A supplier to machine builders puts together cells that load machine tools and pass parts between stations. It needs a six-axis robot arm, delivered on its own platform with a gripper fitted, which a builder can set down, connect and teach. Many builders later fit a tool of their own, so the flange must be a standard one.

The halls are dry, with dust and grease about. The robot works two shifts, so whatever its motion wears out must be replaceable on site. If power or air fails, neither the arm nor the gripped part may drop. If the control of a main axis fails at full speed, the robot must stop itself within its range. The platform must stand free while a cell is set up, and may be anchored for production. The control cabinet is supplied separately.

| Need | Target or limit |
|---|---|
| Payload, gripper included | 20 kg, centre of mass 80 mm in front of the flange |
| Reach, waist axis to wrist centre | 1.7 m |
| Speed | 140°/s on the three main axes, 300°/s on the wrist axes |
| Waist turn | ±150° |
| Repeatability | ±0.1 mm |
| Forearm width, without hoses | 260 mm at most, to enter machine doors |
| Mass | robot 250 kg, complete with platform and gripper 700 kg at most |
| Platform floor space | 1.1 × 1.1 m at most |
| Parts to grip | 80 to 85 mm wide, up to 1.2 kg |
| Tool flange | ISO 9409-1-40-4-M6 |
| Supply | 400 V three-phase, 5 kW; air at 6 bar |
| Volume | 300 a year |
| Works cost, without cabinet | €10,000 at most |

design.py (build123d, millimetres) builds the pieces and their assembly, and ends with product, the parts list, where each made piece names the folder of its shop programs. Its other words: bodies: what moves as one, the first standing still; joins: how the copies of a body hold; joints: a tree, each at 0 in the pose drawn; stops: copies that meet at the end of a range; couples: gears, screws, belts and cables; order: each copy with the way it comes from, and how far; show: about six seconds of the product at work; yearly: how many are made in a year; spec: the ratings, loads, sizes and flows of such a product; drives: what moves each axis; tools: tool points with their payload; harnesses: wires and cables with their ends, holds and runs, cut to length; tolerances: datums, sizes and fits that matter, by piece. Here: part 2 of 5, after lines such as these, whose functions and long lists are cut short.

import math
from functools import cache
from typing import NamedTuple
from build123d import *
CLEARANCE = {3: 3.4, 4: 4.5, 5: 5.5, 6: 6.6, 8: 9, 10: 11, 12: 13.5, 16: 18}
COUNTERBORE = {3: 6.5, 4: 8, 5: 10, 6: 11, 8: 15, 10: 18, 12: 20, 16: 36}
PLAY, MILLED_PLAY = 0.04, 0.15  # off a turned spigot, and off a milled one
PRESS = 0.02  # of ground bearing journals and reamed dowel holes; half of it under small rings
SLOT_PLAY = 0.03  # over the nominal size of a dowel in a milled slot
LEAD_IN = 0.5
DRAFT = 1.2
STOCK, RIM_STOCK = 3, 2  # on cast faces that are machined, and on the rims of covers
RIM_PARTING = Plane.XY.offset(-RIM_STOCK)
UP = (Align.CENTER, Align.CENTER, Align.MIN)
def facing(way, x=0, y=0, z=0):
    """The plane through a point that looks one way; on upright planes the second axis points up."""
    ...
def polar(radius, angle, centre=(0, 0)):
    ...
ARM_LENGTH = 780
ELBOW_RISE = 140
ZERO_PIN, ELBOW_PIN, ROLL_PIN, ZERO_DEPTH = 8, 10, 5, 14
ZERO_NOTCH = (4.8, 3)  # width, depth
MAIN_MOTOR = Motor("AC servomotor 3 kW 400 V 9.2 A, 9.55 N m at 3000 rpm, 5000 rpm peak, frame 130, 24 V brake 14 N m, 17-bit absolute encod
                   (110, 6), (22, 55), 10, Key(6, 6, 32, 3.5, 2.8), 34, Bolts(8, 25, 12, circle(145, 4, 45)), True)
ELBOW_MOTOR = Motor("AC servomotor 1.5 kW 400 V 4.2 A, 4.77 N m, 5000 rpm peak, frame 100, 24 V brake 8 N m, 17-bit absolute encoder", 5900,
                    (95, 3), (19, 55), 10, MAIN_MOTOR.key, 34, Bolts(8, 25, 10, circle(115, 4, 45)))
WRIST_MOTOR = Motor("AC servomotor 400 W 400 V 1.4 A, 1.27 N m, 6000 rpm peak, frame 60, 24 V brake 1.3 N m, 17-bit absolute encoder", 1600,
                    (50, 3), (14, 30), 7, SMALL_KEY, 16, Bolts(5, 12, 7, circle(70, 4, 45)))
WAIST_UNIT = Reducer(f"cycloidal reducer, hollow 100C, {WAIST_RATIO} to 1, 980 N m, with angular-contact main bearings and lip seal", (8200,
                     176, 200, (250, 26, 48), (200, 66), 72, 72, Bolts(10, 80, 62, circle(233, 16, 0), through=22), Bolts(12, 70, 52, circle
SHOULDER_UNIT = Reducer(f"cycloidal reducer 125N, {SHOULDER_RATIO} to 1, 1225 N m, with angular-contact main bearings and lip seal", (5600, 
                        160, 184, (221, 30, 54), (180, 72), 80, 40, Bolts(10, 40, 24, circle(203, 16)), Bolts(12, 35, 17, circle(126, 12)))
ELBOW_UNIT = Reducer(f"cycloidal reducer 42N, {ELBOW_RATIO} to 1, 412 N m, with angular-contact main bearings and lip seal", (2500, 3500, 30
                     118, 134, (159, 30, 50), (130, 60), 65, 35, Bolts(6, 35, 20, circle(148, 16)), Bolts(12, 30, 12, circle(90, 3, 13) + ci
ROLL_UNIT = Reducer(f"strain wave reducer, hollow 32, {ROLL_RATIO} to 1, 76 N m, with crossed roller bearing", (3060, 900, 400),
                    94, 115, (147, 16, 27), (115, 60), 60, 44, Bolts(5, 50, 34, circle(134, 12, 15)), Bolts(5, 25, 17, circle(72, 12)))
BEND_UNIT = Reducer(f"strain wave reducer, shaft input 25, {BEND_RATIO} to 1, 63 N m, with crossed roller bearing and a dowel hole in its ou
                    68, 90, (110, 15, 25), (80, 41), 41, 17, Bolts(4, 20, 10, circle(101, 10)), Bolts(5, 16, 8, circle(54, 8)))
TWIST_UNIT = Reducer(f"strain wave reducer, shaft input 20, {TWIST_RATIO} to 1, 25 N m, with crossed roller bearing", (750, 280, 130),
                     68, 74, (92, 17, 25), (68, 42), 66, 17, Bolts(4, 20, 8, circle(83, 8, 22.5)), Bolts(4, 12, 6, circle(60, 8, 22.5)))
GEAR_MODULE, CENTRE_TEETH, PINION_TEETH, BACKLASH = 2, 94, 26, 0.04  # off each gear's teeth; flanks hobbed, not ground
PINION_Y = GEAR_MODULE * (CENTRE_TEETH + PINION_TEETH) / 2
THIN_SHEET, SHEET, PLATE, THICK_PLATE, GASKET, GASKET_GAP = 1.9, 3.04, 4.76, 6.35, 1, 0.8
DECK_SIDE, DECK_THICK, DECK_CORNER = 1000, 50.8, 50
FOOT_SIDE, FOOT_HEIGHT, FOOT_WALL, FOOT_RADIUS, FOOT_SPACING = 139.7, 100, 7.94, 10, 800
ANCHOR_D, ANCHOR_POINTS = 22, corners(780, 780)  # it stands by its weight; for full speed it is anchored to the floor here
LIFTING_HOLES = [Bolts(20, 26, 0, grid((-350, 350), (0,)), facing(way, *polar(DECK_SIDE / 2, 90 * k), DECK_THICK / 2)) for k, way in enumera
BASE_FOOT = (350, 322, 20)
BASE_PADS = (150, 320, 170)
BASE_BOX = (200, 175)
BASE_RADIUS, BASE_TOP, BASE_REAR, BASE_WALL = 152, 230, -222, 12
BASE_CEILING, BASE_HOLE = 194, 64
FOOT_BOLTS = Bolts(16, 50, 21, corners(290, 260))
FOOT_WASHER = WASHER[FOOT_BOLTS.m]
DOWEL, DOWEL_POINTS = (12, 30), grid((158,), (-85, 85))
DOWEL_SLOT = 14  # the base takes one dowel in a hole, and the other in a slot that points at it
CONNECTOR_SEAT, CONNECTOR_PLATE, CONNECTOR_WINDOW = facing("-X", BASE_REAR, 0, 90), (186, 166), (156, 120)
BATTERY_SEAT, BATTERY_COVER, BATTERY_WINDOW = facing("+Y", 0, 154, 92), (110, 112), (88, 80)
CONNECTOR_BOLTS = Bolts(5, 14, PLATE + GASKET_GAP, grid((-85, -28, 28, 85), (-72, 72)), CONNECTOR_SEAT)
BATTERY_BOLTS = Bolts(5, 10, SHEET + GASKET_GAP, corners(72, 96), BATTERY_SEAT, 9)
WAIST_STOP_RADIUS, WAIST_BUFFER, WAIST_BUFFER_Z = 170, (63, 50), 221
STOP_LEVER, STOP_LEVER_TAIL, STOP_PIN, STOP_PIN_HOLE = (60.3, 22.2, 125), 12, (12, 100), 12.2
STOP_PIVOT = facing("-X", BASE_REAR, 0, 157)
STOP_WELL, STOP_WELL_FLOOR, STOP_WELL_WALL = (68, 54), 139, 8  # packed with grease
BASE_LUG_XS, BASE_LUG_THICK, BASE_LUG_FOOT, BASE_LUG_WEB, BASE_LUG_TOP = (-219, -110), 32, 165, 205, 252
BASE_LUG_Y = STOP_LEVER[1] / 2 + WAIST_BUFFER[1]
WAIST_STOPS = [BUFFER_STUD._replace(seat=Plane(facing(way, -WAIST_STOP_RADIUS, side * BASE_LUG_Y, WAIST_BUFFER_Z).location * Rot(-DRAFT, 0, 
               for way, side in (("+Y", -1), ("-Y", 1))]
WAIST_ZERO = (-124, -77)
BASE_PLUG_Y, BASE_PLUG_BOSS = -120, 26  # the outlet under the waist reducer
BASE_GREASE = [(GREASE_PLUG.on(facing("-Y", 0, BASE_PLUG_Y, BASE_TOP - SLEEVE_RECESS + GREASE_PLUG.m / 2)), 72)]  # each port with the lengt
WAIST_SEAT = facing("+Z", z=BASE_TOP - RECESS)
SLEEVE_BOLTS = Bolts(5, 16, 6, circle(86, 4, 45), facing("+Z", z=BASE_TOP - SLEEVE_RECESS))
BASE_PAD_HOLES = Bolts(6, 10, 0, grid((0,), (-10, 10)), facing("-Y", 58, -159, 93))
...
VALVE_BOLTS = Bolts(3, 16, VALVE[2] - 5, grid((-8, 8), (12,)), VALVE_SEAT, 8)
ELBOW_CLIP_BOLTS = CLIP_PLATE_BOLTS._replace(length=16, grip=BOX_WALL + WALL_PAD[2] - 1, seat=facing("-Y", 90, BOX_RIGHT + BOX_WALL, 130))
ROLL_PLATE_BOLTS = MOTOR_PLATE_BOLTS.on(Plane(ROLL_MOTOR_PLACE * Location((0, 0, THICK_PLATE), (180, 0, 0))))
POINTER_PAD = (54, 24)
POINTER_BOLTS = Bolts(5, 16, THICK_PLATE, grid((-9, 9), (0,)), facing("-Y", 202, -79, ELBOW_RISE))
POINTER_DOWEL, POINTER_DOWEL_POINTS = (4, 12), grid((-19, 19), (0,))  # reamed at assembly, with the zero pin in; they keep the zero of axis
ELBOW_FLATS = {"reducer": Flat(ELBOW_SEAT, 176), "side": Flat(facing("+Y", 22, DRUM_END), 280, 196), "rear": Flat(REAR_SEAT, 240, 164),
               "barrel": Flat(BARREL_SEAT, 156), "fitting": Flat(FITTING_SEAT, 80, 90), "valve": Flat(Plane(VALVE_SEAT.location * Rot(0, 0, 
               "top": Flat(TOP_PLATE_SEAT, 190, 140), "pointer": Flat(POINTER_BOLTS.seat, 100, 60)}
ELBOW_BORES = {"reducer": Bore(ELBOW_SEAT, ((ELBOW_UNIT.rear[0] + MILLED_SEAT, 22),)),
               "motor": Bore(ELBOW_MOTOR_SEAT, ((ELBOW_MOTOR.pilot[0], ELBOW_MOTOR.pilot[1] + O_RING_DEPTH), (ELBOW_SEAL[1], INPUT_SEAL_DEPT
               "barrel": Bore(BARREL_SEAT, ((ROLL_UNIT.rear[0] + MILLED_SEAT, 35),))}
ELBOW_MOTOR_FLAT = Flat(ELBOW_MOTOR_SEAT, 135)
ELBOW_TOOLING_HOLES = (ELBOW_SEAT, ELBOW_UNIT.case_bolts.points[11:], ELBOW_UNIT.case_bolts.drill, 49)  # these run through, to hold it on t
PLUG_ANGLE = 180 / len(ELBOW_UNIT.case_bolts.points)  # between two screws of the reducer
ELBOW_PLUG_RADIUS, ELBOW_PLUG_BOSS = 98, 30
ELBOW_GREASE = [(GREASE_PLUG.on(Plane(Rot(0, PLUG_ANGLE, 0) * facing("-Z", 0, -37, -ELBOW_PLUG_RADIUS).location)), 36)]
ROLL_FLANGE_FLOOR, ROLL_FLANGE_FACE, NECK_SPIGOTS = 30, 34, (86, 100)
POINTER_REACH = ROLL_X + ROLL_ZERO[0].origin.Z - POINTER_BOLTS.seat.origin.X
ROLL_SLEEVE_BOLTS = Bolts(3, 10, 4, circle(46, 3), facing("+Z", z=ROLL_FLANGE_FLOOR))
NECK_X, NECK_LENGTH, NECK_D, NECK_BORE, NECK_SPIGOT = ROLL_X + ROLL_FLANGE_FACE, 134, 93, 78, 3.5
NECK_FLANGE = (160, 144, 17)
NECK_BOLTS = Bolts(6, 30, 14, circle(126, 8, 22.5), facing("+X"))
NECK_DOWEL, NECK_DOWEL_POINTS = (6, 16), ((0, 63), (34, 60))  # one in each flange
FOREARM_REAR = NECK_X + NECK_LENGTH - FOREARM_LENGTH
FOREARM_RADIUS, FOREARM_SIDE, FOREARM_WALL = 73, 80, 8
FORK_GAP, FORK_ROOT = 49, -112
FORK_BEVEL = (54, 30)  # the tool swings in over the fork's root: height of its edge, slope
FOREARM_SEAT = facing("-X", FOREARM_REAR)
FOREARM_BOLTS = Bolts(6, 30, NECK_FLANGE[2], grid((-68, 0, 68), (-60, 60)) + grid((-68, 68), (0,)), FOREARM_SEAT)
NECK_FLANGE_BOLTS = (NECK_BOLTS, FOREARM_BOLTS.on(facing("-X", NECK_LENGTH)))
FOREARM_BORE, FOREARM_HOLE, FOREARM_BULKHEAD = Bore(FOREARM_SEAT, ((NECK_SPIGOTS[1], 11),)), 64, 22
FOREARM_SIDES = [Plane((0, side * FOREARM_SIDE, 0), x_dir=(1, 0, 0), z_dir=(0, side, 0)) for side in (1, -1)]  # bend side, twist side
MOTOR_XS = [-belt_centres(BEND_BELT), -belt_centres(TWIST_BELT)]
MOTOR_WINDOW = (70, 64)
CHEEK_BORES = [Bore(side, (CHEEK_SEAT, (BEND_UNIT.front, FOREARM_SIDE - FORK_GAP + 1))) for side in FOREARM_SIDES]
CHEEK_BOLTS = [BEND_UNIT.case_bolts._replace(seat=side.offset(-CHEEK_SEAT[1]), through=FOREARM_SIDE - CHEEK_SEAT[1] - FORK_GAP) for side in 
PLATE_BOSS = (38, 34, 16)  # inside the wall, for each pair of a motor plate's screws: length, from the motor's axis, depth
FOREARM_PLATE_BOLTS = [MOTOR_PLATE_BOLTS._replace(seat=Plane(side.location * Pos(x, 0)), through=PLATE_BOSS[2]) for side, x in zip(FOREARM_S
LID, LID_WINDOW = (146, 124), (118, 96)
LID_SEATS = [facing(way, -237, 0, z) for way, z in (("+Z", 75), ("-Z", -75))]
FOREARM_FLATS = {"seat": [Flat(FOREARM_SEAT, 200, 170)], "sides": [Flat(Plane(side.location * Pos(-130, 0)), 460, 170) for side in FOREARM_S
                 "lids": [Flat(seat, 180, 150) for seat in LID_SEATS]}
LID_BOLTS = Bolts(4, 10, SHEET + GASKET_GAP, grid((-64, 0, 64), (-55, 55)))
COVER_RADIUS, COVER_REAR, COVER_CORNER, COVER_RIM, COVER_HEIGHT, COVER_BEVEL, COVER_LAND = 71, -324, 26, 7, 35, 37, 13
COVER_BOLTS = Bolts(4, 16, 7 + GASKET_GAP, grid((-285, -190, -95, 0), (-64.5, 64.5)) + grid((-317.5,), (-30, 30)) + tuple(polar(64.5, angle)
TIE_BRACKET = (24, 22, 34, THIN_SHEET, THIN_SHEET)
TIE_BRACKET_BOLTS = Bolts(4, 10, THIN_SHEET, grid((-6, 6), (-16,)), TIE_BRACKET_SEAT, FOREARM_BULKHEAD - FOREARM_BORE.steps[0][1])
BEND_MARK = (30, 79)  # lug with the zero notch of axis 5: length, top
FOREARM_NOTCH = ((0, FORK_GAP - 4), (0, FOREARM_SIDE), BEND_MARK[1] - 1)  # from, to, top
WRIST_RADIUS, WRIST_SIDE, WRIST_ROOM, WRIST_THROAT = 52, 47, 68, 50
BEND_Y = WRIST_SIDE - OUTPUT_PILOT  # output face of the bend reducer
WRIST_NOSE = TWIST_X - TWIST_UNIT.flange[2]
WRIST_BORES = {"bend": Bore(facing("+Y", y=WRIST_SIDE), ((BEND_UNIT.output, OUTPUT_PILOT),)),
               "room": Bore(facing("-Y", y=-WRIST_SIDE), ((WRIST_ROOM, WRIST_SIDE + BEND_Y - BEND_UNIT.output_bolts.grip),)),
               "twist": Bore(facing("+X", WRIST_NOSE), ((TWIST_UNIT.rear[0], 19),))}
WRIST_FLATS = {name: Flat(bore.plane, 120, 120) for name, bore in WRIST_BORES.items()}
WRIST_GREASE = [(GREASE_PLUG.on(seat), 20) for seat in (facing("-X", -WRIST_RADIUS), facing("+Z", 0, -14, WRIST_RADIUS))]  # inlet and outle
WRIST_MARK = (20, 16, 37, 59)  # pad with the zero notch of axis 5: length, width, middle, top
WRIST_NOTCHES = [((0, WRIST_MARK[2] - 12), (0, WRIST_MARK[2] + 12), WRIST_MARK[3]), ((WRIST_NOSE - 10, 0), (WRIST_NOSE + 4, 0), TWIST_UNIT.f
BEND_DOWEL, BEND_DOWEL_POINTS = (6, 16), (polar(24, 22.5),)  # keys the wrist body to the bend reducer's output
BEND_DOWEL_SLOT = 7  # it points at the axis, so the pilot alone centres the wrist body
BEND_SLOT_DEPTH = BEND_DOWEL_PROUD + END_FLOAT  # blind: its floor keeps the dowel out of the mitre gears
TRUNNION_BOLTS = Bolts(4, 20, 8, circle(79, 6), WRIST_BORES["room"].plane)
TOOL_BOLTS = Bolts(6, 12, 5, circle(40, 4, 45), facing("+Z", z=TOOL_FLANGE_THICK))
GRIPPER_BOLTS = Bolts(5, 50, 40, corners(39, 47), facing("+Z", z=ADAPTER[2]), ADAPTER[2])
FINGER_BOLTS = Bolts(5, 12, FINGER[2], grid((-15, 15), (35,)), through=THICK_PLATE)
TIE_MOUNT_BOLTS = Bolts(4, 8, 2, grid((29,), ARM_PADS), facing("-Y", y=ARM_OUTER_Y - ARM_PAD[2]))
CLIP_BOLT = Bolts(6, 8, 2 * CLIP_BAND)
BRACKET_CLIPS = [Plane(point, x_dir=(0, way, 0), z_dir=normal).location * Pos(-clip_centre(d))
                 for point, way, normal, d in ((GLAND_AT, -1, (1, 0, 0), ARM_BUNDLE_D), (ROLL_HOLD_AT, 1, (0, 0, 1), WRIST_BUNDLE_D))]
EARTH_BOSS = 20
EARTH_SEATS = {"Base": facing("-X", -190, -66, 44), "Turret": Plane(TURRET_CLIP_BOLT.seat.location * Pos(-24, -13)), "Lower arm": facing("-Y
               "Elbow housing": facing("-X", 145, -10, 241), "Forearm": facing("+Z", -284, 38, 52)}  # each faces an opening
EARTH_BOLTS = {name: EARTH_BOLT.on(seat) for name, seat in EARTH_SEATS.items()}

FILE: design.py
THREADS = {  # the tapped holes of each made piece
    "Platform deck": [FOOT_BOLTS.on(facing("+Z", z=DECK_THICK)), *LIFTING_HOLES],
    "Base": [WAIST_UNIT.output_bolts.on(WAIST_SEAT), SLEEVE_BOLTS, CONNECTOR_BOLTS, BATTERY_BOLTS, BASE_PAD_HOLES, *WAIST_STOPS, EARTH_BOLTS["Base"]],
    "Connector plate": [SOCKET_BOLTS.on(facing("+Z", x, 0, PLATE)) for x in (-SOCKET_Y, SOCKET_Y)],
    "Base bracket": [BASE_BRACKET_BOLTS.on(facing("+Z", z=THICK_PLATE)), CLIP_BOLT._replace(points=(BASE_CLIP_AT,), seat=BRACKET_TOP, through=THICK_PLATE)],
    "Turret": [MAIN_MOTOR.bolts.on(WAIST_MOTOR_SEAT), MAIN_MOTOR.bolts.on(SHOULDER_MOTOR_SEAT), SHOULDER_UNIT.case_bolts.on(RING_SEAT), LEAD_CLIP_BOLTS,
               *SHOULDER_STOPS, TURRET_BRACKET_BOLTS, TURRET_CLIP_BOLT, TURRET_TIE_BOLT, EARTH_BOLTS["Turret"]],
    "Turret bracket": [CLIP_BOLT._replace(points=(TURRET_CLIP_AT,), seat=BRACKET_TOP, through=THICK_PLATE)],
    "Lower arm": [STOP_BLOCK_BOLTS, ARM_LUG_HOLE, TIE_MOUNT_BOLTS, EARTH_BOLTS["Lower arm"]],
    "Clip plate": [bolts.on(facing("+Z", y=y)) for y in CLIP_PLATE_PADS for bolts in (CLIP_PLATE_BOLTS, CLIP_BOLT._replace(points=(CLIP_PLATE_HOLE,), through=THICK_PLATE))],
    "Elbow housing": [ELBOW_UNIT.case_bolts.on(ELBOW_SEAT), ELBOW_MOTOR.bolts.on(ELBOW_MOTOR_SEAT), ROLL_UNIT.case_bolts.on(BARREL_SEAT),
                      SIDE_COVER_BOLTS, REAR_COVER_BOLTS, FITTING_BOLTS, VALVE_BOLTS, POINTER_BOLTS, ROLL_PLATE_BOLTS, TOP_PLATE_BOLTS, FRONT_BOSS_HOLES,
                      EARTH_BOLTS["Elbow housing"]],
    "Motor plate": [WRIST_MOTOR.bolts._replace(seat=facing("+Z", z=THICK_PLATE), through=THICK_PLATE)],
    "Roll flange": [NECK_BOLTS._replace(seat=facing("+Z", z=ROLL_FLANGE_FACE), through=17), ROLL_SLEEVE_BOLTS],
    "Forearm": [FOREARM_BOLTS, TIE_BRACKET_BOLTS, *CHEEK_BOLTS, *FOREARM_PLATE_BOLTS, *map(COVER_BOLTS.on, FOREARM_SIDES), *map(LID_BOLTS.on, LID_SEATS),
                EARTH_BOLTS["Forearm"]],
    "Wrist body": [TRUNNION_BOLTS, TWIST_UNIT.case_bolts.on(WRIST_BORES["twist"].plane)],
    "Tool flange": [TOOL_BOLTS],
    "Gripper adapter": [GRIPPER_BOLTS],
    "Finger plate": [FINGER_BOLTS.on(facing("+Z", z=THICK_PLATE))],
}


# ================================================================ outlines and features
def hull(*circles, grow=0):
    """The outline drawn tight round circles (x, y, r), given anticlockwise."""
    pairs = list(zip(circles, circles[1:] + circles[:1]))
    normals = [math.degrees(math.atan2(b[1] - a[1], b[0] - a[0]) - math.acos((a[2] - b[2]) / math.dist(a[:2], b[:2]))) for a, b in pairs]
    with BuildSketch() as outline:
        with BuildLine():
            for k, (a, b) in enumerate(pairs):
                CenterArc(a[:2], a[2] + grow, normals[k - 1], (normals[k] - normals[k - 1]) % 360)
                Line(polar(a[2] + grow, normals[k], a), polar(b[2] + grow, normals[k], b))
        make_face()
    return outline.sketch


def pad(w, h, r, x=0, y=0):
    with BuildSketch() as outline:
        with Locations((x, y)):
            RectangleRounded(w, h, r)
    return outline.sketch


def span(x0, x1, y0, y1, r):
    return pad(x1 - x0, y1 - y0, r, (x0 + x1) / 2, (y0 + y1) / 2)


def disc(d, x=0, y=0):
    with BuildSketch() as outline:
        with Locations((x, y)):
            Circle(d / 2)
    return outline.sketch


def drafted(outline, parting, up, down=0, edges=(0, 0), taper=DRAFT):
    """A cast body that narrows both ways from its parting, with the edges of its two ends rounded."""
    with BuildPart() as body:
        for height, radius, turn_over in ((down, edges[1], True), (up, edges[0], False)):
            if height:
                extrude(outline, height, taper=taper)
                if radius:
                    fillet(body.faces().sort_by(Axis.Z)[-1].edges(), radius)
                if turn_over:
                    mirror(about=Plane.XY, mode=Mode.REPLACE)
    return parting.location * body.part


def lean(height):
    """How far a drafted wall falls back."""
    return height * math.tan(math.radians(DRAFT))


def prism(outline, plane, start, end, mode=Mode.ADD):
    extrude(plane.offset(start).location * outline, end - start, dir=plane.z_dir, mode=mode)


def revolved(points, plane=Plane.XY, rounds=(), mode=Mode.ADD):
    """Turns a section (r, z) about the plane's normal; rounds: (corner number, radius)."""
    with BuildSketch() as section:
        with BuildLine():
            Polyline(*points, close=True)
        make_face()
        for k, radius in rounds:
            fillet(section.vertices().sort_by_distance((*points[k], 0))[0], radius)
    revolve(plane.location * Plane.XZ.location * section.sketch, Axis(plane.origin, plane.z_dir), mode=mode)


def rod(d, start, end, plane=Plane.XY, points=((0, 0),), mode=Mode.ADD):
    with Locations(*[plane.location * Pos(x, y, start) for x, y in points]):
        Cylinder(d / 2, end - start, align=UP, mode=mode)


def annulus(bore, outside, start, end, mode=Mode.ADD):
    revolved([(bore / 2, start), (outside / 2, start), (outside / 2, end), (bore / 2, end)], mode=mode)


def holes(plane, points, d, depth):
    rod(d, -depth, 0, plane, points, Mode.SUBTRACT)


def reamed(plane, points, d, depth):
    """A blind pin hole, with room under the pin for the reamer's lead and the drill."""
    holes(plane, points, d, depth + 1)
    holes(plane, points, round(d - 0.2, 1), depth + 2)


def notch(start, end, top, depth=ZERO_NOTCH[1]):
    with BuildSketch() as outline:
        SlotCenterPoint((Vector(start) + Vector(end)) / 2, end, ZERO_NOTCH[0])
    prism(outline.sketch, Plane.XY, top - depth, top + 1, Mode.SUBTRACT)


def tapped(*patterns):
    for bolts in patterns:
        holes(bolts.seat, bolts.points, bolts.m, bolts.thread)
        if not bolts.through:
            holes(bolts.seat, bolts.points, bolts.drill, bolts.depth)


def cleared(bolts, sunk=0):
    """Clearance holes through the grip, and counterbores so far above it."""
    rod(CLEARANCE[bolts.m], 0, bolts.grip, bolts.seat, bolts.points, Mode.SUBTRACT)
    if sunk:
        rod(COUNTERBORE[bolts.m], bolts.grip, bolts.grip + sunk, bolts.seat, bolts.points, Mode.SUBTRACT)


def grease_ports(ports):
    for port, passage in ports:
        if not port.fine:  # a nipple has a spot face; a taper plug seals in its thread
            rod(COUNTERBORE[port.m], 0, 5, port.seat, mode=Mode.SUBTRACT)
        holes(port.seat, port.points, port.m, port.thread)
        holes(port.seat, port.points, port.drill, passage)


def faced(*flats, stock=9):
    for flat in flats:
        with Locations(flat.plane):
            if flat.h:
                Box(flat.w, flat.h, stock, align=UP, mode=Mode.SUBTRACT)
            else:
                Cylinder(flat.w / 2, stock, align=UP, mode=Mode.SUBTRACT)


def bored(*bores):
    for plane, steps in bores:
        points, top = [(0, 0)], 0
        for d, depth in steps:
            points += [(d / 2 + LEAD_IN, -top), (d / 2, -top - LEAD_IN), (d / 2, -depth)]
            top = depth
        revolved(points + [(0, -top)], plane, mode=Mode.SUBTRACT)


def contour(start, steps, inside=False, ramp=()):
    """One side (r, z) of a turned piece, with a lead-in on each edge that stands out."""
    points, way = [], -1 if inside else 1
    for k, (d, end) in enumerate(steps):
        before, after = [j in (-1, len(steps)) or way * (d - steps[j][0]) > 3 * LEAD_IN for j in (k - 1, k + 1)]
        first, last = [ramp if ramp and j in (-1, len(steps)) and d == min(steps)[0] else (LEAD_IN, LEAD_IN) for j in (k - 1, k + 1)]
        points += [(d / 2 - way * first[0], start), (d / 2, start + first[1])] if before else [(d / 2, start)]
        points += [(d / 2, end - last[1]), (d / 2 - way * last[0], end)] if after else [(d / 2, end)]
        start = end
    return points


def turned(shape):
    inside = contour(shape.start, shape.inside, True) or [(0, shape.start), (0, shape.outside[-1][1])]
    revolved(contour(shape.start, shape.outside, ramp=shape.ramp) + inside[::-1])


def key_place(key, d, z):
    """The floor of a keyseat on the +x side of a shaft along z."""
    return Plane((d / 2 - key.sunk, 0, z), x_dir=(0, 0, 1), z_dir=(1, 0, 0))


def slot(length, w):
    with BuildSketch() as outline:
        SlotOverall(length, w)
    return outline.sketch


def dowel_slot(length, d, point, toward=(0, 0)):
    """A slot for a dowel that only keeps a piece from turning about another point."""
    return Location(point, math.degrees(math.atan2(point[1] - toward[1], point[0] - toward[0]))) * slot(length, d + SLOT_PLAY)


def keyseat(key, d, z):
    prism(slot(key.length, key.w), key_place(key, d, z), 0, key.h, Mode.SUBTRACT)


def keyway(key, d, start, end):
    with Locations((0, 0, start)):
        Box(d / 2 + key.hub, key.w, end - start, align=(Align.MIN, Align.CENTER, Align.MIN), mode=Mode.SUBTRACT)


def hexagon(across, start, end, plane=Plane.XY, mode=Mode.ADD):
    with BuildSketch() as outline:
        RegularPolygon(across / 2, 6, major_radius=False)
    prism(outline.sketch, plane, start, end, mode)


def flank(teeth, backlash=BACKLASH):
    """Radius and half the tooth's angle along a 20 degree involute, from root to tip."""
    pitch = GEAR_MODULE * teeth / 2
    base, root, tip = pitch * math.cos(math.radians(20)), pitch - 1.25 * GEAR_MODULE, pitch + GEAR_MODULE

    def involute(r):
        pressure = math.acos(min(base / r, 1))
        return math.tan(pressure) - pressure

    half = (math.pi * GEAR_MODULE / 2 - backlash) / (2 * pitch) + involute(pitch)
    return [(r, math.degrees(half - involute(r))) for r in (root + (tip - root) * k / 5 for k in range(6))]


def spur_teeth(teeth, width):
    side, step = flank(teeth), 360 / teeth
    with BuildSketch() as gap:
        with BuildLine():
            one = Spline(*[polar(r, a) for r, a in side])
            other = Spline(*[polar(r, step - a) for r, a in side])
            Line(one @ 0, other @ 0)
            Polyline(one @ 1, polar(side[-1][0] + GEAR_MODULE, step / 2), other @ 1)
        make_face()
    extrude([Rot(0, 0, k * step) * gap.face() for k in range(teeth)], width, dir=(0, 0, 1), mode=Mode.SUBTRACT)


def angle_bracket(width, foot, arm, thick, radius):
    """A foot on z = 0 that runs down from y = 0, and an arm along z whose top face is y = 0."""
    with BuildSketch() as section:
        with BuildLine():
            Polyline((-foot, 0), (0, 0), (0, arm), (-thick, arm), (-thick, thick), (-foot, thick), close=True)
        make_face()
        fillet(section.vertices().sort_by_distance((0, 0, 0))[0], radius + thick)
        fillet(section.vertices().sort_by_distance((-thick, thick, 0))[0], radius)
    prism(section.sketch, Plane.YZ, -width / 2, width / 2)


# ================================================================ castings: skin with its stock, core, then machining
@cache
def base_skin():
    sole, roof = Plane.XY.offset(-STOCK), Plane.XY.offset(BASE_LUG_FOOT)
    (rear, front), inner = BASE_LUG_XS, BASE_LUG_Y - lean(WAIST_BUFFER_Z - BASE_LUG_FOOT)
    with BuildPart() as skin:
        add(drafted(pad(*BASE_FOOT[:2], 25), sole, BASE_FOOT[2] + STOCK, edges=(3, 0)))
        revolved([(0, -STOCK), (BASE_RADIUS, -STOCK), (BASE_RADIUS - 5, 190), (104, 216), (103, BASE_TOP + STOCK), (0, BASE_TOP + STOCK)], rounds=((2, 15), (3, 6)))
        add(drafted(pad(*BASE_PADS[:2], 8), sole, BASE_PADS[2] + STOCK, edges=(4, 0)))
        add(drafted(span(BASE_REAR - 6, -100, -BASE_BOX[0] / 2, BASE_BOX[0] / 2, 10), sole, BASE_BOX[1] + STOCK, edges=(5, 0)))
        for y in (inner, -inner - BASE_LUG_THICK):  # stop lugs, and the web between them
            add(drafted(span(rear, front, y, y + BASE_LUG_THICK, 6), roof, BASE_LUG_TOP - BASE_LUG_FOOT, edges=(2, 0)))
        add(drafted(span(rear + 1, rear + 16, -inner - 10, inner + 10, 3), roof, BASE_LUG_WEB - BASE_LUG_FOOT, edges=(2, 0)))
        add(drafted(span(-BASE_PLUG_BOSS / 2, BASE_PLUG_BOSS / 2, BASE_PLUG_Y - 1, -90, 4), roof, BASE_TOP - 1 - BASE_LUG_FOOT, edges=(2, 0)))
        add(drafted(pad(*STOP_WELL, 4, -WAIST_STOP_RADIUS), Plane.XY.offset(WAIST_BUFFER_Z), 0, WAIST_BUFFER_Z - STOP_WELL_FLOOR), mode=Mode.SUBTRACT)
    return skin.part


@cache
def base_core():
    inner, under = BASE_RADIUS - BASE_WALL, Plane.XY.offset(-10)
    with BuildPart() as core:
        revolved([(0, -10), (inner, -10), (inner - 5, 182), (112, BASE_CEILING), (0, BASE_CEILING)], rounds=((2, 10), (3, 10)))
        rod(BASE_HOLE, 0, BASE_TOP + 10)
        add(drafted(span(-62, 50, -146, 146, 8), under, BASE_PADS[2] - 2, edges=(5, 0), taper=0))
        add(drafted(span(BASE_REAR + 18, -90, -86, 86, 8), under, BASE_BOX[1] - 2, edges=(5, 0), taper=0))
        prism(pad(*CONNECTOR_WINDOW, 10), CONNECTOR_SEAT, -30, 14)
        prism(pad(*BATTERY_WINDOW, 5), BATTERY_SEAT, -20, 14)
        prism(pad(STOP_WELL[0] + 3 * STOP_WELL_WALL, STOP_WELL[1] + 2 * STOP_WELL_WALL, 8, STOP_WELL_WALL / 2 - WAIST_STOP_RADIUS), Plane.XY,
              STOP_WELL_FLOOR - STOP_WELL_WALL, BASE_TOP, Mode.SUBTRACT)
        prism(pad(2 * EARTH_BOSS, EARTH_BOSS, 8, EARTH_BOSS / 2), EARTH_SEATS["Base"], -EARTH_BOSS, 0, Mode.SUBTRACT)
    return core.part


def make_base():
    with BuildPart() as base:
        add(base_skin())
        add(base_core(), mode=Mode.SUBTRACT)
        faced(*BASE_FLATS.values(), *BASE_DRAINS)
        bored(BASE_BORE)
        cleared(FOOT_BOLTS._replace(grip=FOOT_BOLTS.grip - FOOT_WASHER[2]), 5)
        rod(DOWEL[0], 0, BASE_FOOT[2], points=DOWEL_POINTS[:1], mode=Mode.SUBTRACT)
        prism(dowel_slot(DOWEL_SLOT, DOWEL[0], DOWEL_POINTS[1], DOWEL_POINTS[0]), Plane.XY, 0, BASE_FOOT[2], Mode.SUBTRACT)
        holes(STOP_PIVOT, ((0, 0),), STOP_PIN[0] - PRESS, STOP_PIN[1] + 4)
        holes(facing("+Z", z=BASE_LUG_TOP), (WAIST_ZERO,), ZERO_PIN, ZERO_DEPTH)
        tapped(*THREADS["Base"])
        grease_ports(BASE_GREASE)
    return base.part


@cache
def turret_skin():
    parting, (x, z) = TURRET_PARTING, SHOULDER
    rear_ear, front_ear = EARS
    lug_at = TURRET_LUG_AT + TURRET_LUG[0] / 2 - lean(parting.origin.Y - SHOULDER_BUFFER_Y)
    to_ring = parting.origin.Y - RING_Y
    with BuildPart() as skin:
        rod(2 * TURRET_RADIUS, 2 * TURRET_SOLE, 2 * TURRET_TOP)  # gear housing
        add(drafted(span(-200, 200, TURRET_SOLE, TURRET_TOP, 10), parting, 170, 170), mode=Mode.INTERSECT)
        add(drafted(span(-52, 52, 6, 70, 12), parting, 0, 193, (0, 6)))  # pinion pocket
        add(drafted(span(-72, 72, 56, SHELF_TOP, 8), parting, 32, 215, (3, 0)))  # motor shelf
        add(drafted(span(-142, -110, TURRET_SOLE, TURRET_TOP, 3), parting, 28, 38))  # bracket pad
        add(drafted(span(WAIST_ZERO[0] - 12, -95, TURRET_SOLE, ZERO_TAB, 3), parting, parting.origin.Y - WAIST_ZERO[1] + 12))
        add(drafted(span(*WAIST_LUG[:2], -WAIST_LUG[3], 12, 2), parting, STOCK, WAIST_LUG[2] / 2 + STOCK - parting.origin.Y))
        add(drafted(span(-62, 10, 16, 74, 10), parting, 118))  # clip pad
        add(drafted(span(80, 188, TURRET_SOLE, 125, 12), parting, 20, 46, (4, 10)))  # foot of the upright
        add(drafted(hull((76, 30, 12), (180, 32, 14), (*front_ear, 27), (x, z, RING_RADIUS)), parting, to_ring - STOCK, 12, (3, 8)))
        add(drafted(hull((*rear_ear, 24), (-6, 204, 24), (85, 175, 24), (80, z + 15, 38)), parting, to_ring - STOCK - 1, 8, (2, 4)))
        for end, side in SHOULDER_ENDS:
            add(drafted(pad(*TURRET_LUG, 4, side * lug_at), Plane(end), parting.origin.Y - TURRET_LUG_Y, 6, (2, 2)))
        add(drafted(hull((x, z + RING_LUG_HEIGHT - 12, 12), (x, z + 100, 16)), parting, 15, 13, (2, 2)))
        revolved([(0, RING_CONE[0][1]), *RING_CONE, (0, STOCK)], SHOULDER_MOTOR_SEAT)
        add(drafted(disc(SHOULDER_UNIT.flange[0] + 4, x, z), parting, to_ring + STOCK))
    return skin.part

@cache
def turret_cores():
    gear_room, ring_room = WAIST_UNIT.rear[0] / 2 - STOCK, SHOULDER_UNIT.rear[0] / 2 - STOCK
    with BuildPart() as waist:
        revolved([(0, -14), (gear_room, -14), (gear_room, GEAR_ROOM - STOCK), (TURRET_HOLE / 2, GEAR_ROOM - STOCK), (TURRET_HOLE / 2, 104), (0, 104)], rounds=((2, 4),))
        rod(WAIST_SEAL[1] - 2 * STOCK, 0, WAIST_SEAL_Z + 7)
        rod(PINION_POCKET[0], PINION_POCKET[1], 104, points=((0, PINION_Y),))
    with BuildPart() as ring:
        revolved([(0, 10), (ring_room, 10), (ring_room, -29), (SHOULDER_THROAT / 2, -29), (SHOULDER_THROAT / 2, -68), (0, -68)], RING_SEAT, ((2, 4),))
    return waist.part, ring.part


def make_turret():
    with BuildPart() as turret:
        add(turret_skin())
        add(turret_cores(), mode=Mode.SUBTRACT)
        faced(*TURRET_FLATS.values(), *LEAD_CLIP_FLATS, TURRET_TIE_FLAT)
        faced(*WAIST_LUG_FLATS, stock=WAIST_LUG[3] + 1)
        bored(*TURRET_BORES.values())
        cleared(TURRET_BOLTS, 25)
        holes(*RING_LUG_HOLES)
        holes(facing("+Z", z=ZERO_TAB), (WAIST_ZERO,), ZERO_PIN, ZERO_TAB)
        cleared(EAR_HOLES)
        tapped(*THREADS["Turret"])
        grease_ports(TURRET_GREASE)
    return turret.part


def arm_outline(inset=0):
    """Two hubs joined by hollow arcs that touch both."""
    def reach(radius, hub):
        return math.sqrt((radius + hub) ** 2 - (radius + ARM_WAIST) ** 2)

    radius = ARM_LENGTH
    for _ in range(30):
        radius *= (ARM_LENGTH / sum(reach(radius, hub) for hub in ARM_HUBS)) ** 2
    centre = (radius + ARM_WAIST, reach(radius, ARM_HUBS[0]))
    low, high = [polar(hub - inset, math.degrees(math.atan2(centre[1] - z, centre[0])), (0, z)) for hub, z in zip(ARM_HUBS, (0, ARM_LENGTH))]
    with BuildSketch() as outline:
        with BuildLine():
            ThreePointArc(low, (ARM_WAIST - inset, centre[1]), high)
            ThreePointArc(high, (0, ARM_LENGTH + ARM_HUBS[1] - inset), (-high[0], high[1]))
            ThreePointArc((-high[0], high[1]), (inset - ARM_WAIST, centre[1]), (-low[0], low[1]))
            ThreePointArc((-low[0], low[1]), (0, inset - ARM_HUBS[0]), low)
        make_face()
    return outline.sketch


@cache
def lower_arm_skin():
    parting, y = ARM_PARTING, ARM_PARTING.origin.Y
    with BuildPart() as skin:
        add(drafted(arm_outline(), parting, y - ARM_OUTER_Y, ARM_INNER_Y - y, (ARM_EDGE, 13)))
        for hub, z in zip(ARM_HUBS, (0, ARM_LENGTH)):
            add(drafted(disc(2 * hub - 4, 0, z), parting, 0, HUB_Y + STOCK - y))
        add(drafted(hull(*[(*point, 13) for point in STOP_BLOCK_BOLTS.points]), STOP_BLOCK_BOLTS.seat.offset(y - HUB_Y), HUB_Y + STOCK - y))
        add(drafted(pad(*ARM_LUG[:2], 6, 0, SHOULDER_STOP_RADIUS), parting, 0, ARM_LUG[2] - y, (0, 3)))
        foot = pad(*[size + 2 * ARM_LUG_FOOT for size in ARM_LUG[:2]], 6 + ARM_LUG_FOOT, 0, SHOULDER_STOP_RADIUS)
        add(drafted(foot, facing("+Y", y=ARM_INNER_Y - 1), 2 * ARM_LUG_FOOT, taper=30))
        for z in ARM_PADS:
            add(drafted(pad(*ARM_PAD[:2], 5, 0, z), facing("-Y", y=ARM_OUTER_Y + 2), ARM_PAD[2] + 2, edges=(2, 0), taper=5))
    return skin.part


@cache
def lower_arm_core():
    y = ARM_PARTING.origin.Y
    with BuildPart() as core:
        add(drafted(arm_outline(ARM_WALL), ARM_PARTING, y - ARM_OUTER_Y - ARM_WALL, ARM_INNER_Y - ARM_WALL - y, (10, 5)))
        for hub, z in zip(ARM_HUBS, (0, ARM_LENGTH)):  # webs
            rod(2 * hub + 2, 0, 20, facing("+Y", 0, ARM_WEB_Y, z), mode=Mode.SUBTRACT)
        rod(STOP_BLOCK_BOSS[0], -STOP_BLOCK_BOSS[1], 0, STOP_BLOCK_BOLTS.seat, STOP_BLOCK_BOLTS.points, Mode.SUBTRACT)
        prism(pad(2 * ARM_HUBS[0], ARM_LUG[1], 2, 0, SHOULDER_STOP_RADIUS), facing("+Y", y=ARM_INNER_Y), -ARM_RIB, 0, Mode.SUBTRACT)
        with BuildSketch(Plane.YZ):
            for (start, end), way in zip(ARM_SCOOPS, (-1, 1)):
                with BuildLine():
                    Polyline((ARM_OUTER_Y - 10, start), (ARM_OUTER_Y + ARM_WALL + 3, start), (ARM_WEB_Y - 3, end), (ARM_WEB_Y - 3, end + way * 100),
                             (ARM_OUTER_Y - 10, end + way * 100), close=True)
                make_face()
                fillet(vertices().sort_by_distance((ARM_OUTER_Y + ARM_WALL + 3, start, 0))[0], 18)
        extrude(amount=110, both=True)
    return core.part


def make_lower_arm():
    with BuildPart() as arm:
        add(lower_arm_skin())
        add(lower_arm_core(), mode=Mode.SUBTRACT)
        faced(*ARM_FLATS, ARM_GATE)
        bored(*ARM_BORES)
        for bolts in ARM_BOLTS:
            cleared(bolts, 12)
        for seat in ARM_CLIP_SEATS:
            cleared(CLIP_PLATE_BOLTS.on(seat), 2)
        prism(Location(CLIP_PLATE_PIN_AT, 90) * Pos(-SILL_NOTCH[1] / 2, 0) * slot(sum(SILL_NOTCH), SILL_NOTCH[0]), ARM_CLIP_SEATS[0], -1, ARM_WALL + 1, Mode.SUBTRACT)
        cleared(ARM_TOOLING_HOLES)
        for zero in ARM_ZEROS:
            holes(*zero)
        tapped(*THREADS["Lower arm"])
        grease_ports(ARM_GREASE)
    return arm.part


def fitting_outline(grow=0):
    low, high = FITTING_BOLTS.points
    return hull((*low, 6), (1, 0, FITTING_D / 2 + 1), (*high, 6), (-1, 0, FITTING_D / 2 + 1), grow=grow)


def elbow_box(inset=0):
    outline = hull((-30, 60, 30), (100, 22, 30), (BOX_FRONT - 30, 85, 30), (BOX_FRONT - 34, BOX_TOP - 34, 34), (-30, BOX_TOP - 30, 30), grow=-inset)
    return drafted(outline, Plane.XZ, -BOX_RIGHT - inset, BOX_LEFT - inset, (BOX_EDGE - inset,) * 2)


@cache
def elbow_housing_skin():
    with BuildPart() as skin:
        add(elbow_box())
        add(drafted(span(-5, 300, -100, 300, 10), Plane.XZ, 100, 150), mode=Mode.INTERSECT)
        add(drafted(hull(*DRUM, grow=4), Plane.XZ, 1 - BOX_RIGHT, DRUM_END + STOCK, (4, 0)))
        add(drafted(disc(ELBOW_UNIT.flange[0] + 7), Plane.XZ, STOCK - ELBOW_SEAT.origin.Y))
        for lug in ELBOW_LUGS:
            add(drafted(lug * pad(*ELBOW_LUG[:2], 6), Plane.XZ, -ELBOW_LUG[2], 6, (1.5, 4)))
        add(drafted(hull(*[(*point, ELBOW_LUG_RIB[0]) for point in ELBOW_LUG_POINTS]), Plane.XZ, -ELBOW_LUG_RIB[1], edges=(5, 0)))
        add(drafted(span(*FRONT_BOSS, 10), Plane.XZ, 10, 64, (7, 7)))
        add(drafted(pad(*WALL_PAD[:2], 6), ELBOW_CLIP_BOLTS.seat, BOX_WALL + WALL_PAD[2], edges=(2, 0)))
        add(drafted(Rot(0, 0, -PLUG_ANGLE) * pad(ELBOW_PLUG_BOSS, 20, 4, 0, 10 - ELBOW_PLUG_RADIUS), Plane.XZ, 51, 5, (2, 2)))
        rear = BARREL[1] - BARREL[2]
        revolved([(0, rear - 6), (BARREL[0] / 2, rear), (BARREL[0] / 2, 2), (0, 6)], BARREL_SEAT, ((1, 8),))
        add(drafted(hull(*BARREL_GUSSET[0]), Plane.XZ, BARREL_GUSSET[1], edges=(8, 0)))
        add(drafted(pad(*POINTER_PAD, 4, POINTER_BOLTS.seat.origin.X, ELBOW_RISE), Plane.XZ, STOCK - POINTER_BOLTS.seat.origin.Y))
        add(drafted(fitting_outline(1), FITTING_SEAT.offset(-12), 12 + STOCK))
        for start, end in TOP_PADS:
            add(drafted(span(start, end, BOX_TOP - 14, TOP_PAD_Z + STOCK + 1, 4), Plane.XZ, 22, 108))
    return skin.part


@cache
def elbow_housing_core():
    reducer_room, barrel_room = ELBOW_UNIT.rear[0] / 2 - STOCK, ROLL_UNIT.rear[0] / 2 - STOCK
    with BuildPart() as core:
        add(elbow_box(BOX_WALL))
        split(bisect_by=Plane.YZ.offset(16))
        add(drafted(hull(*DRUM, grow=-3), Plane.XZ, -BOX_RIGHT - BOX_WALL - 1, DRUM_END - 16, (4, 4)))
        rod(2 * DRUM[0][2], -50, STOCK, ELBOW_MOTOR_SEAT, mode=Mode.SUBTRACT)  # wall between motor and reducer
        prism(hull(*[(*point, ELBOW_LUG_BED[0]) for point in ((0, 0), *ELBOW_LUG_POINTS[::-1])]), Plane.XZ, -ELBOW_LUG_BED[1], -BOX_RIGHT, Mode.SUBTRACT)
        rod(14, -40, 2, ROLL_PLATE_BOLTS.seat, ROLL_PLATE_BOLTS.points, Mode.SUBTRACT)  # posts of the motor plate
        rod(14, -40, 0, EARTH_SEATS["Elbow housing"], mode=Mode.SUBTRACT)
        prism(hull(*DRUM, grow=-DRUM_RIM), Plane.XZ, -DRUM_END - 10, -100)
        prism(pad(*REAR_WINDOW, 14), REAR_SEAT, -30, 12)
        revolved([(0, 10), (reducer_room, 10), (reducer_room, -19), (ELBOW_THROAT / 2, -19), (ELBOW_THROAT / 2, -60), (0, -60)], ELBOW_SEAT, ((2, 4),))
        revolved([(0, 12), (barrel_room, 12), (barrel_room, -62), (0, -62)], BARREL_SEAT, ((2, 6),))
        prism(disc(2 * barrel_room) & span(PULLEY_WAY[0], BARREL[0], -BARREL[0], BARREL[0], 6), BARREL_SEAT, -PULLEY_WAY[1], 0)
        rod(FITTING_BORE, -20, 10, FITTING_SEAT)
    return core.part


def make_elbow_housing():
    with BuildPart() as housing:
        add(elbow_housing_skin())
        add(elbow_housing_core(), mode=Mode.SUBTRACT)
        faced(*ELBOW_FLATS.values(), ELBOW_MOTOR_FLAT)
        bored(*ELBOW_BORES.values())
        cleared(ELBOW_CLIP_BOLTS, 2)
        tapped(*THREADS["Elbow housing"])
        holes(*ELBOW_TOOLING_HOLES)
        reamed(*ELBOW_ZERO)
        holes(POINTER_BOLTS.seat, POINTER_DOWEL_POINTS, POINTER_DOWEL[0] - PRESS, POINTER_DOWEL[1] / 2 + 2)
        rod(COUNTERBORE[8], 0, STOCK, ROLL_PLATE_BOLTS.seat, ROLL_PLATE_BOLTS.points, Mode.SUBTRACT)
        grease_ports(ELBOW_GREASE)
    return housing.part


@cache
def rear_cover_skin():
    with BuildPart() as skin:
        add(drafted(pad(*REAR_FLANGE[:2], BOX_EDGE), RIM_PARTING, REAR_FLANGE[2] + RIM_STOCK, edges=(2, 0), taper=2))
        add(drafted(pad(*REAR_DOME[:2], 26), RIM_PARTING, REAR_DOME[2] + RIM_STOCK, edges=(22, 0), taper=2))
        fillet(skin.faces().filter_by(Axis.Z).sort_by(Axis.Z)[1].inner_wires()[0].edges(), 3)
        add(drafted(pad(*REAR_CHEEKS[:2], 12), RIM_PARTING, REAR_CHEEKS[2] + RIM_STOCK, edges=(9, 0), taper=2))
    return skin.part


def rear_cover_core():
    wall = COVER_WALL
    with BuildPart() as core:
        for (w, h, depth), corner, edge in ((REAR_DOME, 26, 22), (REAR_CHEEKS, 12, 9)):
            add(drafted(pad(w - 2 * wall, h - 2 * wall, corner - wall), RIM_PARTING, depth + RIM_STOCK - wall, edges=(edge - wall, 0), taper=2))
    return core.part


def make_rear_cover():
    with BuildPart() as cover:
        add(rear_cover_skin())
        add(rear_cover_core(), mode=Mode.SUBTRACT)
        split(bisect_by=Plane.XY)
        cleared(REAR_COVER_BOLTS.on(Plane.XY.offset(-GASKET_GAP)), 3)
    return cover.part


@cache
def neck_skin():
    flange, tube, (w, h, thick) = BARREL[0] / 2, NECK_D / 2, NECK_FLANGE
    rear, front = NECK_BOLTS.grip + 3, NECK_LENGTH - thick - 3  # the flanges' inner faces, on the parting
    with BuildPart() as skin:
        rod(2 * flange, -10, rear + 5, facing("+X"))
        add(drafted(span(-7, rear, -100, 100, 3), Plane.XZ, 90, 90), mode=Mode.INTERSECT)
        revolved([(0, rear - 4), (tube + 9, rear - 4), (tube, rear + 3), (tube, front - 3), (tube + 9, front + 4), (0, front + 4)], facing("+X"), ((2, 8), (3, 8)))
        add(drafted(span(front, NECK_LENGTH + 7, -h / 2, h / 2, 4), Plane.XZ, w / 2, w / 2, (2, 2)))
    return skin.part


def neck_islands():
    """What stays as cast inside the screw seats of each flange."""
    return disc(NECK_D + 18), pad(NECK_FLANGE[0] - 38, NECK_FLANGE[1] - 38, 20)


def make_neck():
    with BuildPart() as neck:
        add(neck_skin())
        rod(NECK_BORE, -20, NECK_LENGTH + 20, facing("+X"), mode=Mode.SUBTRACT)
        for bolts, d, island, dowel in zip(NECK_FLANGE_BOLTS, NECK_SPIGOTS, neck_islands(), NECK_DOWEL_POINTS):
            r = (d - MILLED_PLAY) / 2
            revolved([(0, -NECK_SPIGOT), (r - LEAD_IN, -NECK_SPIGOT), (r, LEAD_IN - NECK_SPIGOT), (r, 0), (120, 0), (120, -12), (0, -12)], bolts.seat, mode=Mode.SUBTRACT)
            prism(disc(240) - island, bolts.seat, bolts.grip, bolts.grip + 6, Mode.SUBTRACT)
            cleared(bolts)
            rod(NECK_DOWEL[0], 0, bolts.grip, bolts.seat, (dowel,), Mode.SUBTRACT)
    return neck.part


@cache
def forearm_skin():
    side, rear = FOREARM_SIDE + STOCK, FOREARM_REAR - 5
    with BuildPart() as skin:
        add(drafted(hull((0, 0, FOREARM_RADIUS), (rear + 4, FOREARM_RADIUS - 4, 4), (rear + 4, 4 - FOREARM_RADIUS, 4)), Plane.XZ, side, side))
        add(drafted(pad(LID[0] + 4, 2 * LID_SEATS[0].origin.Z + 8, 3, LID_SEATS[0].origin.X), Plane.XZ, LID[1] / 2 + 1, LID[1] / 2 + 1))
        add(drafted(span(-BEND_MARK[0] / 2, BEND_MARK[0] / 2, 60, BEND_MARK[1], 3), Plane.XZ, 10, 72))
    return skin.part


def fork_bevels(grow=0):
    height, slope = FORK_BEVEL
    with BuildSketch() as outline:
        with Locations(*[Location((FORK_ROOT, side * height), -side * slope) * Pos(-12, side * 12) for side in (1, -1)]):
            Rectangle(64, 24 + 2 * grow)
    return outline.sketch


@cache
def forearm_cores():
    inner = FOREARM_SIDE - FOREARM_WALL
    with BuildPart() as room:
        prism(pad(2 * inner, 2 * (FOREARM_RADIUS - FOREARM_WALL - 1), 24), Plane.YZ, FOREARM_REAR + FOREARM_BULKHEAD, FORK_ROOT - FOREARM_WALL)
        fillet(room.faces().filter_by(Axis.X).edges(), 4)
        prism(fork_bevels(FOREARM_WALL), Plane.XZ, -FOREARM_SIDE, FOREARM_SIDE, Mode.SUBTRACT)
        prism(pad(EARTH_BOSS, 3 * EARTH_BOSS, 8, 0, EARTH_BOSS), EARTH_SEATS["Forearm"], -13, 0, Mode.SUBTRACT)
        rod(FOREARM_HOLE, -30, 12, FOREARM_SEAT)
        for seat in LID_SEATS:
            prism(pad(*LID_WINDOW, 10), seat, -20, 10)
        for side, x in zip(FOREARM_SIDES, MOTOR_XS):
            for way in (1, -1):
                prism(pad(PLATE_BOSS[0], PLATE_BOSS[1], 4, x, 1.5 * way * PLATE_BOSS[1]), side, -PLATE_BOSS[2], 0, Mode.SUBTRACT)
            prism(pad(*MOTOR_WINDOW, 4, x), side, -20, 10)
    with BuildPart() as fork:
        prism(span(FORK_ROOT, 100, -FORK_GAP, FORK_GAP, 14), Plane.XY, -100, 100)
        prism(fork_bevels(), Plane.XZ, -FORK_GAP, FORK_GAP)
        rod(BEND_UNIT.front - 2 * STOCK, -90, 90, facing("+Y"))
    return room.part, fork.part


def cheek_pocket(side):
    return drafted(span(-106, -68, -50, 50, 10), side.offset(STOCK), 0, 25, (0, 4), 3)


def make_forearm():
    with BuildPart() as forearm:
        add(forearm_skin())
        add([*forearm_cores(), *map(cheek_pocket, FOREARM_SIDES)], mode=Mode.SUBTRACT)
        faced(*[flat for flats in FOREARM_FLATS.values() for flat in flats])
        bored(FOREARM_BORE, *CHEEK_BORES)
        reamed(FOREARM_SEAT, NECK_DOWEL_POINTS[1:], NECK_DOWEL[0] - PRESS, NECK_DOWEL[1] / 2)
        notch(*FOREARM_NOTCH)
        tapped(*THREADS["Forearm"])
    return forearm.part


def cover_outline(inset=0):
    x, y = COVER_REAR + COVER_CORNER, COVER_RADIUS - COVER_CORNER
    return hull((0, 0, COVER_RADIUS), (x, y, COVER_CORNER), (x, -y, COVER_CORNER), grow=-inset)


@cache
def belt_cover_skin():
    with BuildPart() as skin:
        extrude(RIM_PARTING.location * cover_outline(), COVER_RIM + RIM_STOCK, taper=2)
        extrude(skin.faces().sort_by(Axis.Z)[-1], COVER_HEIGHT - COVER_RIM, taper=COVER_BEVEL)
        fillet(skin.faces().sort_by(Axis.Z)[-1].edges(), 4)
    return skin.part


@cache
def belt_cover_core():
    with BuildPart() as core:
        extrude(RIM_PARTING.location * cover_outline(COVER_LAND), 18 + RIM_STOCK, taper=3)
        extrude(core.faces().sort_by(Axis.Z)[-1], COVER_HEIGHT - COVER_WALL - 18, taper=COVER_BEVEL - 4)
        fillet(core.faces().sort_by(Axis.Z)[-1].edges(), 3)
    return core.part


def make_belt_cover():
    with BuildPart() as cover:
        add(belt_cover_skin())
        add(belt_cover_core(), mode=Mode.SUBTRACT)
        split(bisect_by=Plane.XY)
        cleared(COVER_BOLTS.on(Plane.XY.offset(-GASKET_GAP)), 14)
    return cover.part


@cache
def wrist_body_skin():
    side, nose = WRIST_SIDE + STOCK, WRIST_NOSE + STOCK
    with BuildPart() as skin:
        rod(2 * WRIST_RADIUS, -side - 5, side + 5, facing("+Y"))
        rod(TWIST_UNIT.flange[0], 0, nose + 5, facing("+X"))
        add(drafted(span(-nose, nose, -side, side, 2), Plane.XY, 60, 60), mode=Mode.INTERSECT)
        add(drafted(pad(*WRIST_MARK[:2], 4, 0, WRIST_MARK[2]), Plane.XY, WRIST_MARK[3], edges=(2, 0)))
    return skin.part


@cache
def wrist_body_core():
    room, twist = WRIST_BORES["room"], WRIST_BORES["twist"]
    with BuildPart() as core:
        for plane, ((d, depth),) in (room, twist):
            rod(d - 2 * STOCK, STOCK - depth, 10, plane)
        rod(WRIST_THROAT, -WRIST_NOSE, 0, twist.plane)
    return core.part


def make_wrist_body():
    with BuildPart() as body:
        add(wrist_body_skin())
        add(wrist_body_core(), mode=Mode.SUBTRACT)
        faced(*WRIST_FLATS.values())
        bored(*WRIST_BORES.values())
        cleared(BEND_UNIT.output_bolts.on(facing("-Y", y=BEND_Y)))
        prism(dowel_slot(BEND_DOWEL_SLOT, BEND_DOWEL[0], BEND_DOWEL_POINTS[0]), facing("+Y", y=BEND_Y), -BEND_SLOT_DEPTH, 0, Mode.SUBTRACT)
        tapped(*THREADS["Wrist body"])
        grease_ports(WRIST_GREASE)
        for mark in WRIST_NOTCHES:
            notch(*mark)
    return body.part


# ================================================================ platform, plates and brackets
def deck_outline():
    with BuildSketch() as outline:
        Rectangle(DECK_SIDE, DECK_SIDE)
        chamfer(outline.vertices(), DECK_CORNER)
    return outline.sketch


def make_platform_deck():
    with BuildPart() as deck:
        extrude(deck_outline(), DECK_THICK)
        top = facing("+Z", z=DECK_THICK)
        holes(top, ANCHOR_POINTS, ANCHOR_D, DECK_THICK)
        holes(top, DOWEL_POINTS, DOWEL[0] - PRESS, DECK_THICK)
        tapped(*THREADS["Platform deck"])
    return deck.part


def make_platform_foot():
    inner = FOOT_SIDE - 2 * FOOT_WALL
    with BuildPart() as foot:
        with BuildSketch():
            RectangleRounded(FOOT_SIDE, FOOT_SIDE, FOOT_RADIUS)
            RectangleRounded(inner, inner, FOOT_RADIUS - FOOT_WALL, mode=Mode.SUBTRACT)
        extrude(amount=FOOT_HEIGHT)
    return foot.part


def screwed_sheet(outline, thick, bolts, window=None):
    with BuildPart() as sheet:
        extrude(outline, thick)
        if window:
            extrude(window, thick, mode=Mode.SUBTRACT)
        cleared(bolts._replace(seat=Plane.XY, grip=thick))
    return sheet.part


def make_connector_plate():
    with BuildPart() as plate:
        add(screwed_sheet(pad(*CONNECTOR_PLATE, 6), PLATE, CONNECTOR_BOLTS))
        for x in (-SOCKET_Y, SOCKET_Y):
            extrude(pad(*SOCKET_CUTOUT, 2, x), PLATE, mode=Mode.SUBTRACT)
        rod(AIR_INLET_THREAD + 0.5, 0, PLATE, points=(AIR_INLET,), mode=Mode.SUBTRACT)
        cleared(BASE_BRACKET_BOLTS.on(facing("+Z", y=BASE_BRACKET_AT)))
        tapped(*THREADS["Connector plate"])
    return plate.part


def make_connector_gasket():
    return screwed_sheet(pad(*CONNECTOR_PLATE, 6), GASKET, CONNECTOR_BOLTS, pad(*CONNECTOR_WINDOW, 10))


def make_battery_gasket():
    return screwed_sheet(pad(*BATTERY_COVER, 6), GASKET, BATTERY_BOLTS, pad(*BATTERY_WINDOW, 5))


def make_battery_cover():
    with BuildPart() as cover:
        add(screwed_sheet(pad(*BATTERY_COVER, 6), SHEET, BATTERY_BOLTS))
        cleared(STANDOFF_BOLTS)
    return cover.part

def make_battery_board():
    with BuildPart() as board:
        extrude(pad(*BOARD, BOARD_CORNER), BOARD_THICK)
        rod(BOARD_HOLE, 0, BOARD_THICK, points=BOARD_BOLTS.points, mode=Mode.SUBTRACT)
        rod(CELL_PEG_D, 0, BOARD_THICK, points=CELL_PEGS, mode=Mode.SUBTRACT)
    return board.part


def make_side_cover():
    return screwed_sheet(hull(*SIDE_COVER), SHEET, SIDE_COVER_BOLTS)


def make_side_gasket():
    return screwed_sheet(hull(*SIDE_COVER), GASKET, SIDE_COVER_BOLTS, hull(*SIDE_COVER, grow=-DRUM_RIM))


def make_top_plate():
    return screwed_sheet(pad(*TOP_PLATE, 4), THIN_SHEET, TOP_PLATE_BOLTS, pad(*TOP_PLATE_WINDOW))


def make_roll_pointer():
    length, width = POINTER_PAD
    with BuildPart() as pointer:
        add(screwed_sheet(span(-length / 2, POINTER_REACH + 8, -width / 2, width / 2, 5), THICK_PLATE, POINTER_BOLTS, disc(ROLL_PIN, POINTER_REACH)))
        rod(POINTER_DOWEL[0], 0, THICK_PLATE, points=POINTER_DOWEL_POINTS, mode=Mode.SUBTRACT)
    return pointer.part


def make_rear_gasket():
    return screwed_sheet(pad(*REAR_FLANGE[:2], BOX_EDGE), GASKET, REAR_COVER_BOLTS, pad(*REAR_WINDOW, 14))


def make_cover_gasket():
    return screwed_sheet(cover_outline(), GASKET, COVER_BOLTS, cover_outline(COVER_LAND))


def make_forearm_lid():
    return screwed_sheet(pad(*LID, 8), SHEET, LID_BOLTS)


def make_lid_gasket():
    return screwed_sheet(pad(*LID, 8), GASKET, LID_BOLTS, pad(*LID_WINDOW, 10))


def make_base_bracket():
    with BuildPart() as bracket:
        angle_bracket(*BASE_BRACKET)
        tapped(*THREADS["Base bracket"])
    return bracket.part


def make_turret_bracket():
    with BuildPart() as bracket:
        angle_bracket(*TURRET_BRACKET)
        cleared(TURRET_BRACKET_BOLTS.on(Plane.XY))
        tapped(*THREADS["Turret bracket"])
    return bracket.part


def make_tie_bracket():
    with BuildPart() as bracket:
        angle_bracket(*TIE_BRACKET)
        cleared(TIE_BRACKET_BOLTS.on(Plane.XY))
    return bracket.part


def make_clip_plate():
    width, start, end = CLIP_PLATE_SPINE
    with BuildPart() as plate:
        with BuildSketch() as outline:
            with Locations((0, (start + end) / 2)):
                Rectangle(width, end - start)
            with Locations(*[(0, y + CLIP_PLATE_HOLE[1] / 2) for y in CLIP_PLATE_PADS]):
                Rectangle(*CLIP_PLATE)
            fillet(outline.vertices(), 6)
        extrude(amount=-THICK_PLATE)
        tapped(*THREADS["Clip plate"])
        holes(Plane.XY, (CLIP_PLATE_PIN_AT,), CLIP_PLATE_PIN[0] - PRESS, THICK_PLATE)
    return plate.part


def folded_strip(low, high, *points):
    """Thin sheet whose middle follows the points (x, z), between two values of y."""
    with BuildSketch() as section:
        with BuildLine():
            FilletPolyline(*points, radius=1.5 * THIN_SHEET)
        trace(line_width=THIN_SHEET)
    prism(section.sketch, Plane.XZ, -high, -low)


def bracket_folds():
    """The middle of the elbow bracket's sheet: x of tab and finger, z of its foot and of its step."""
    return BRACKET_CLIPS[0].position.X - THIN_SHEET / 2, THIN_SHEET / 2, BRACKET_CLIPS[1].position.Z - THIN_SHEET / 2
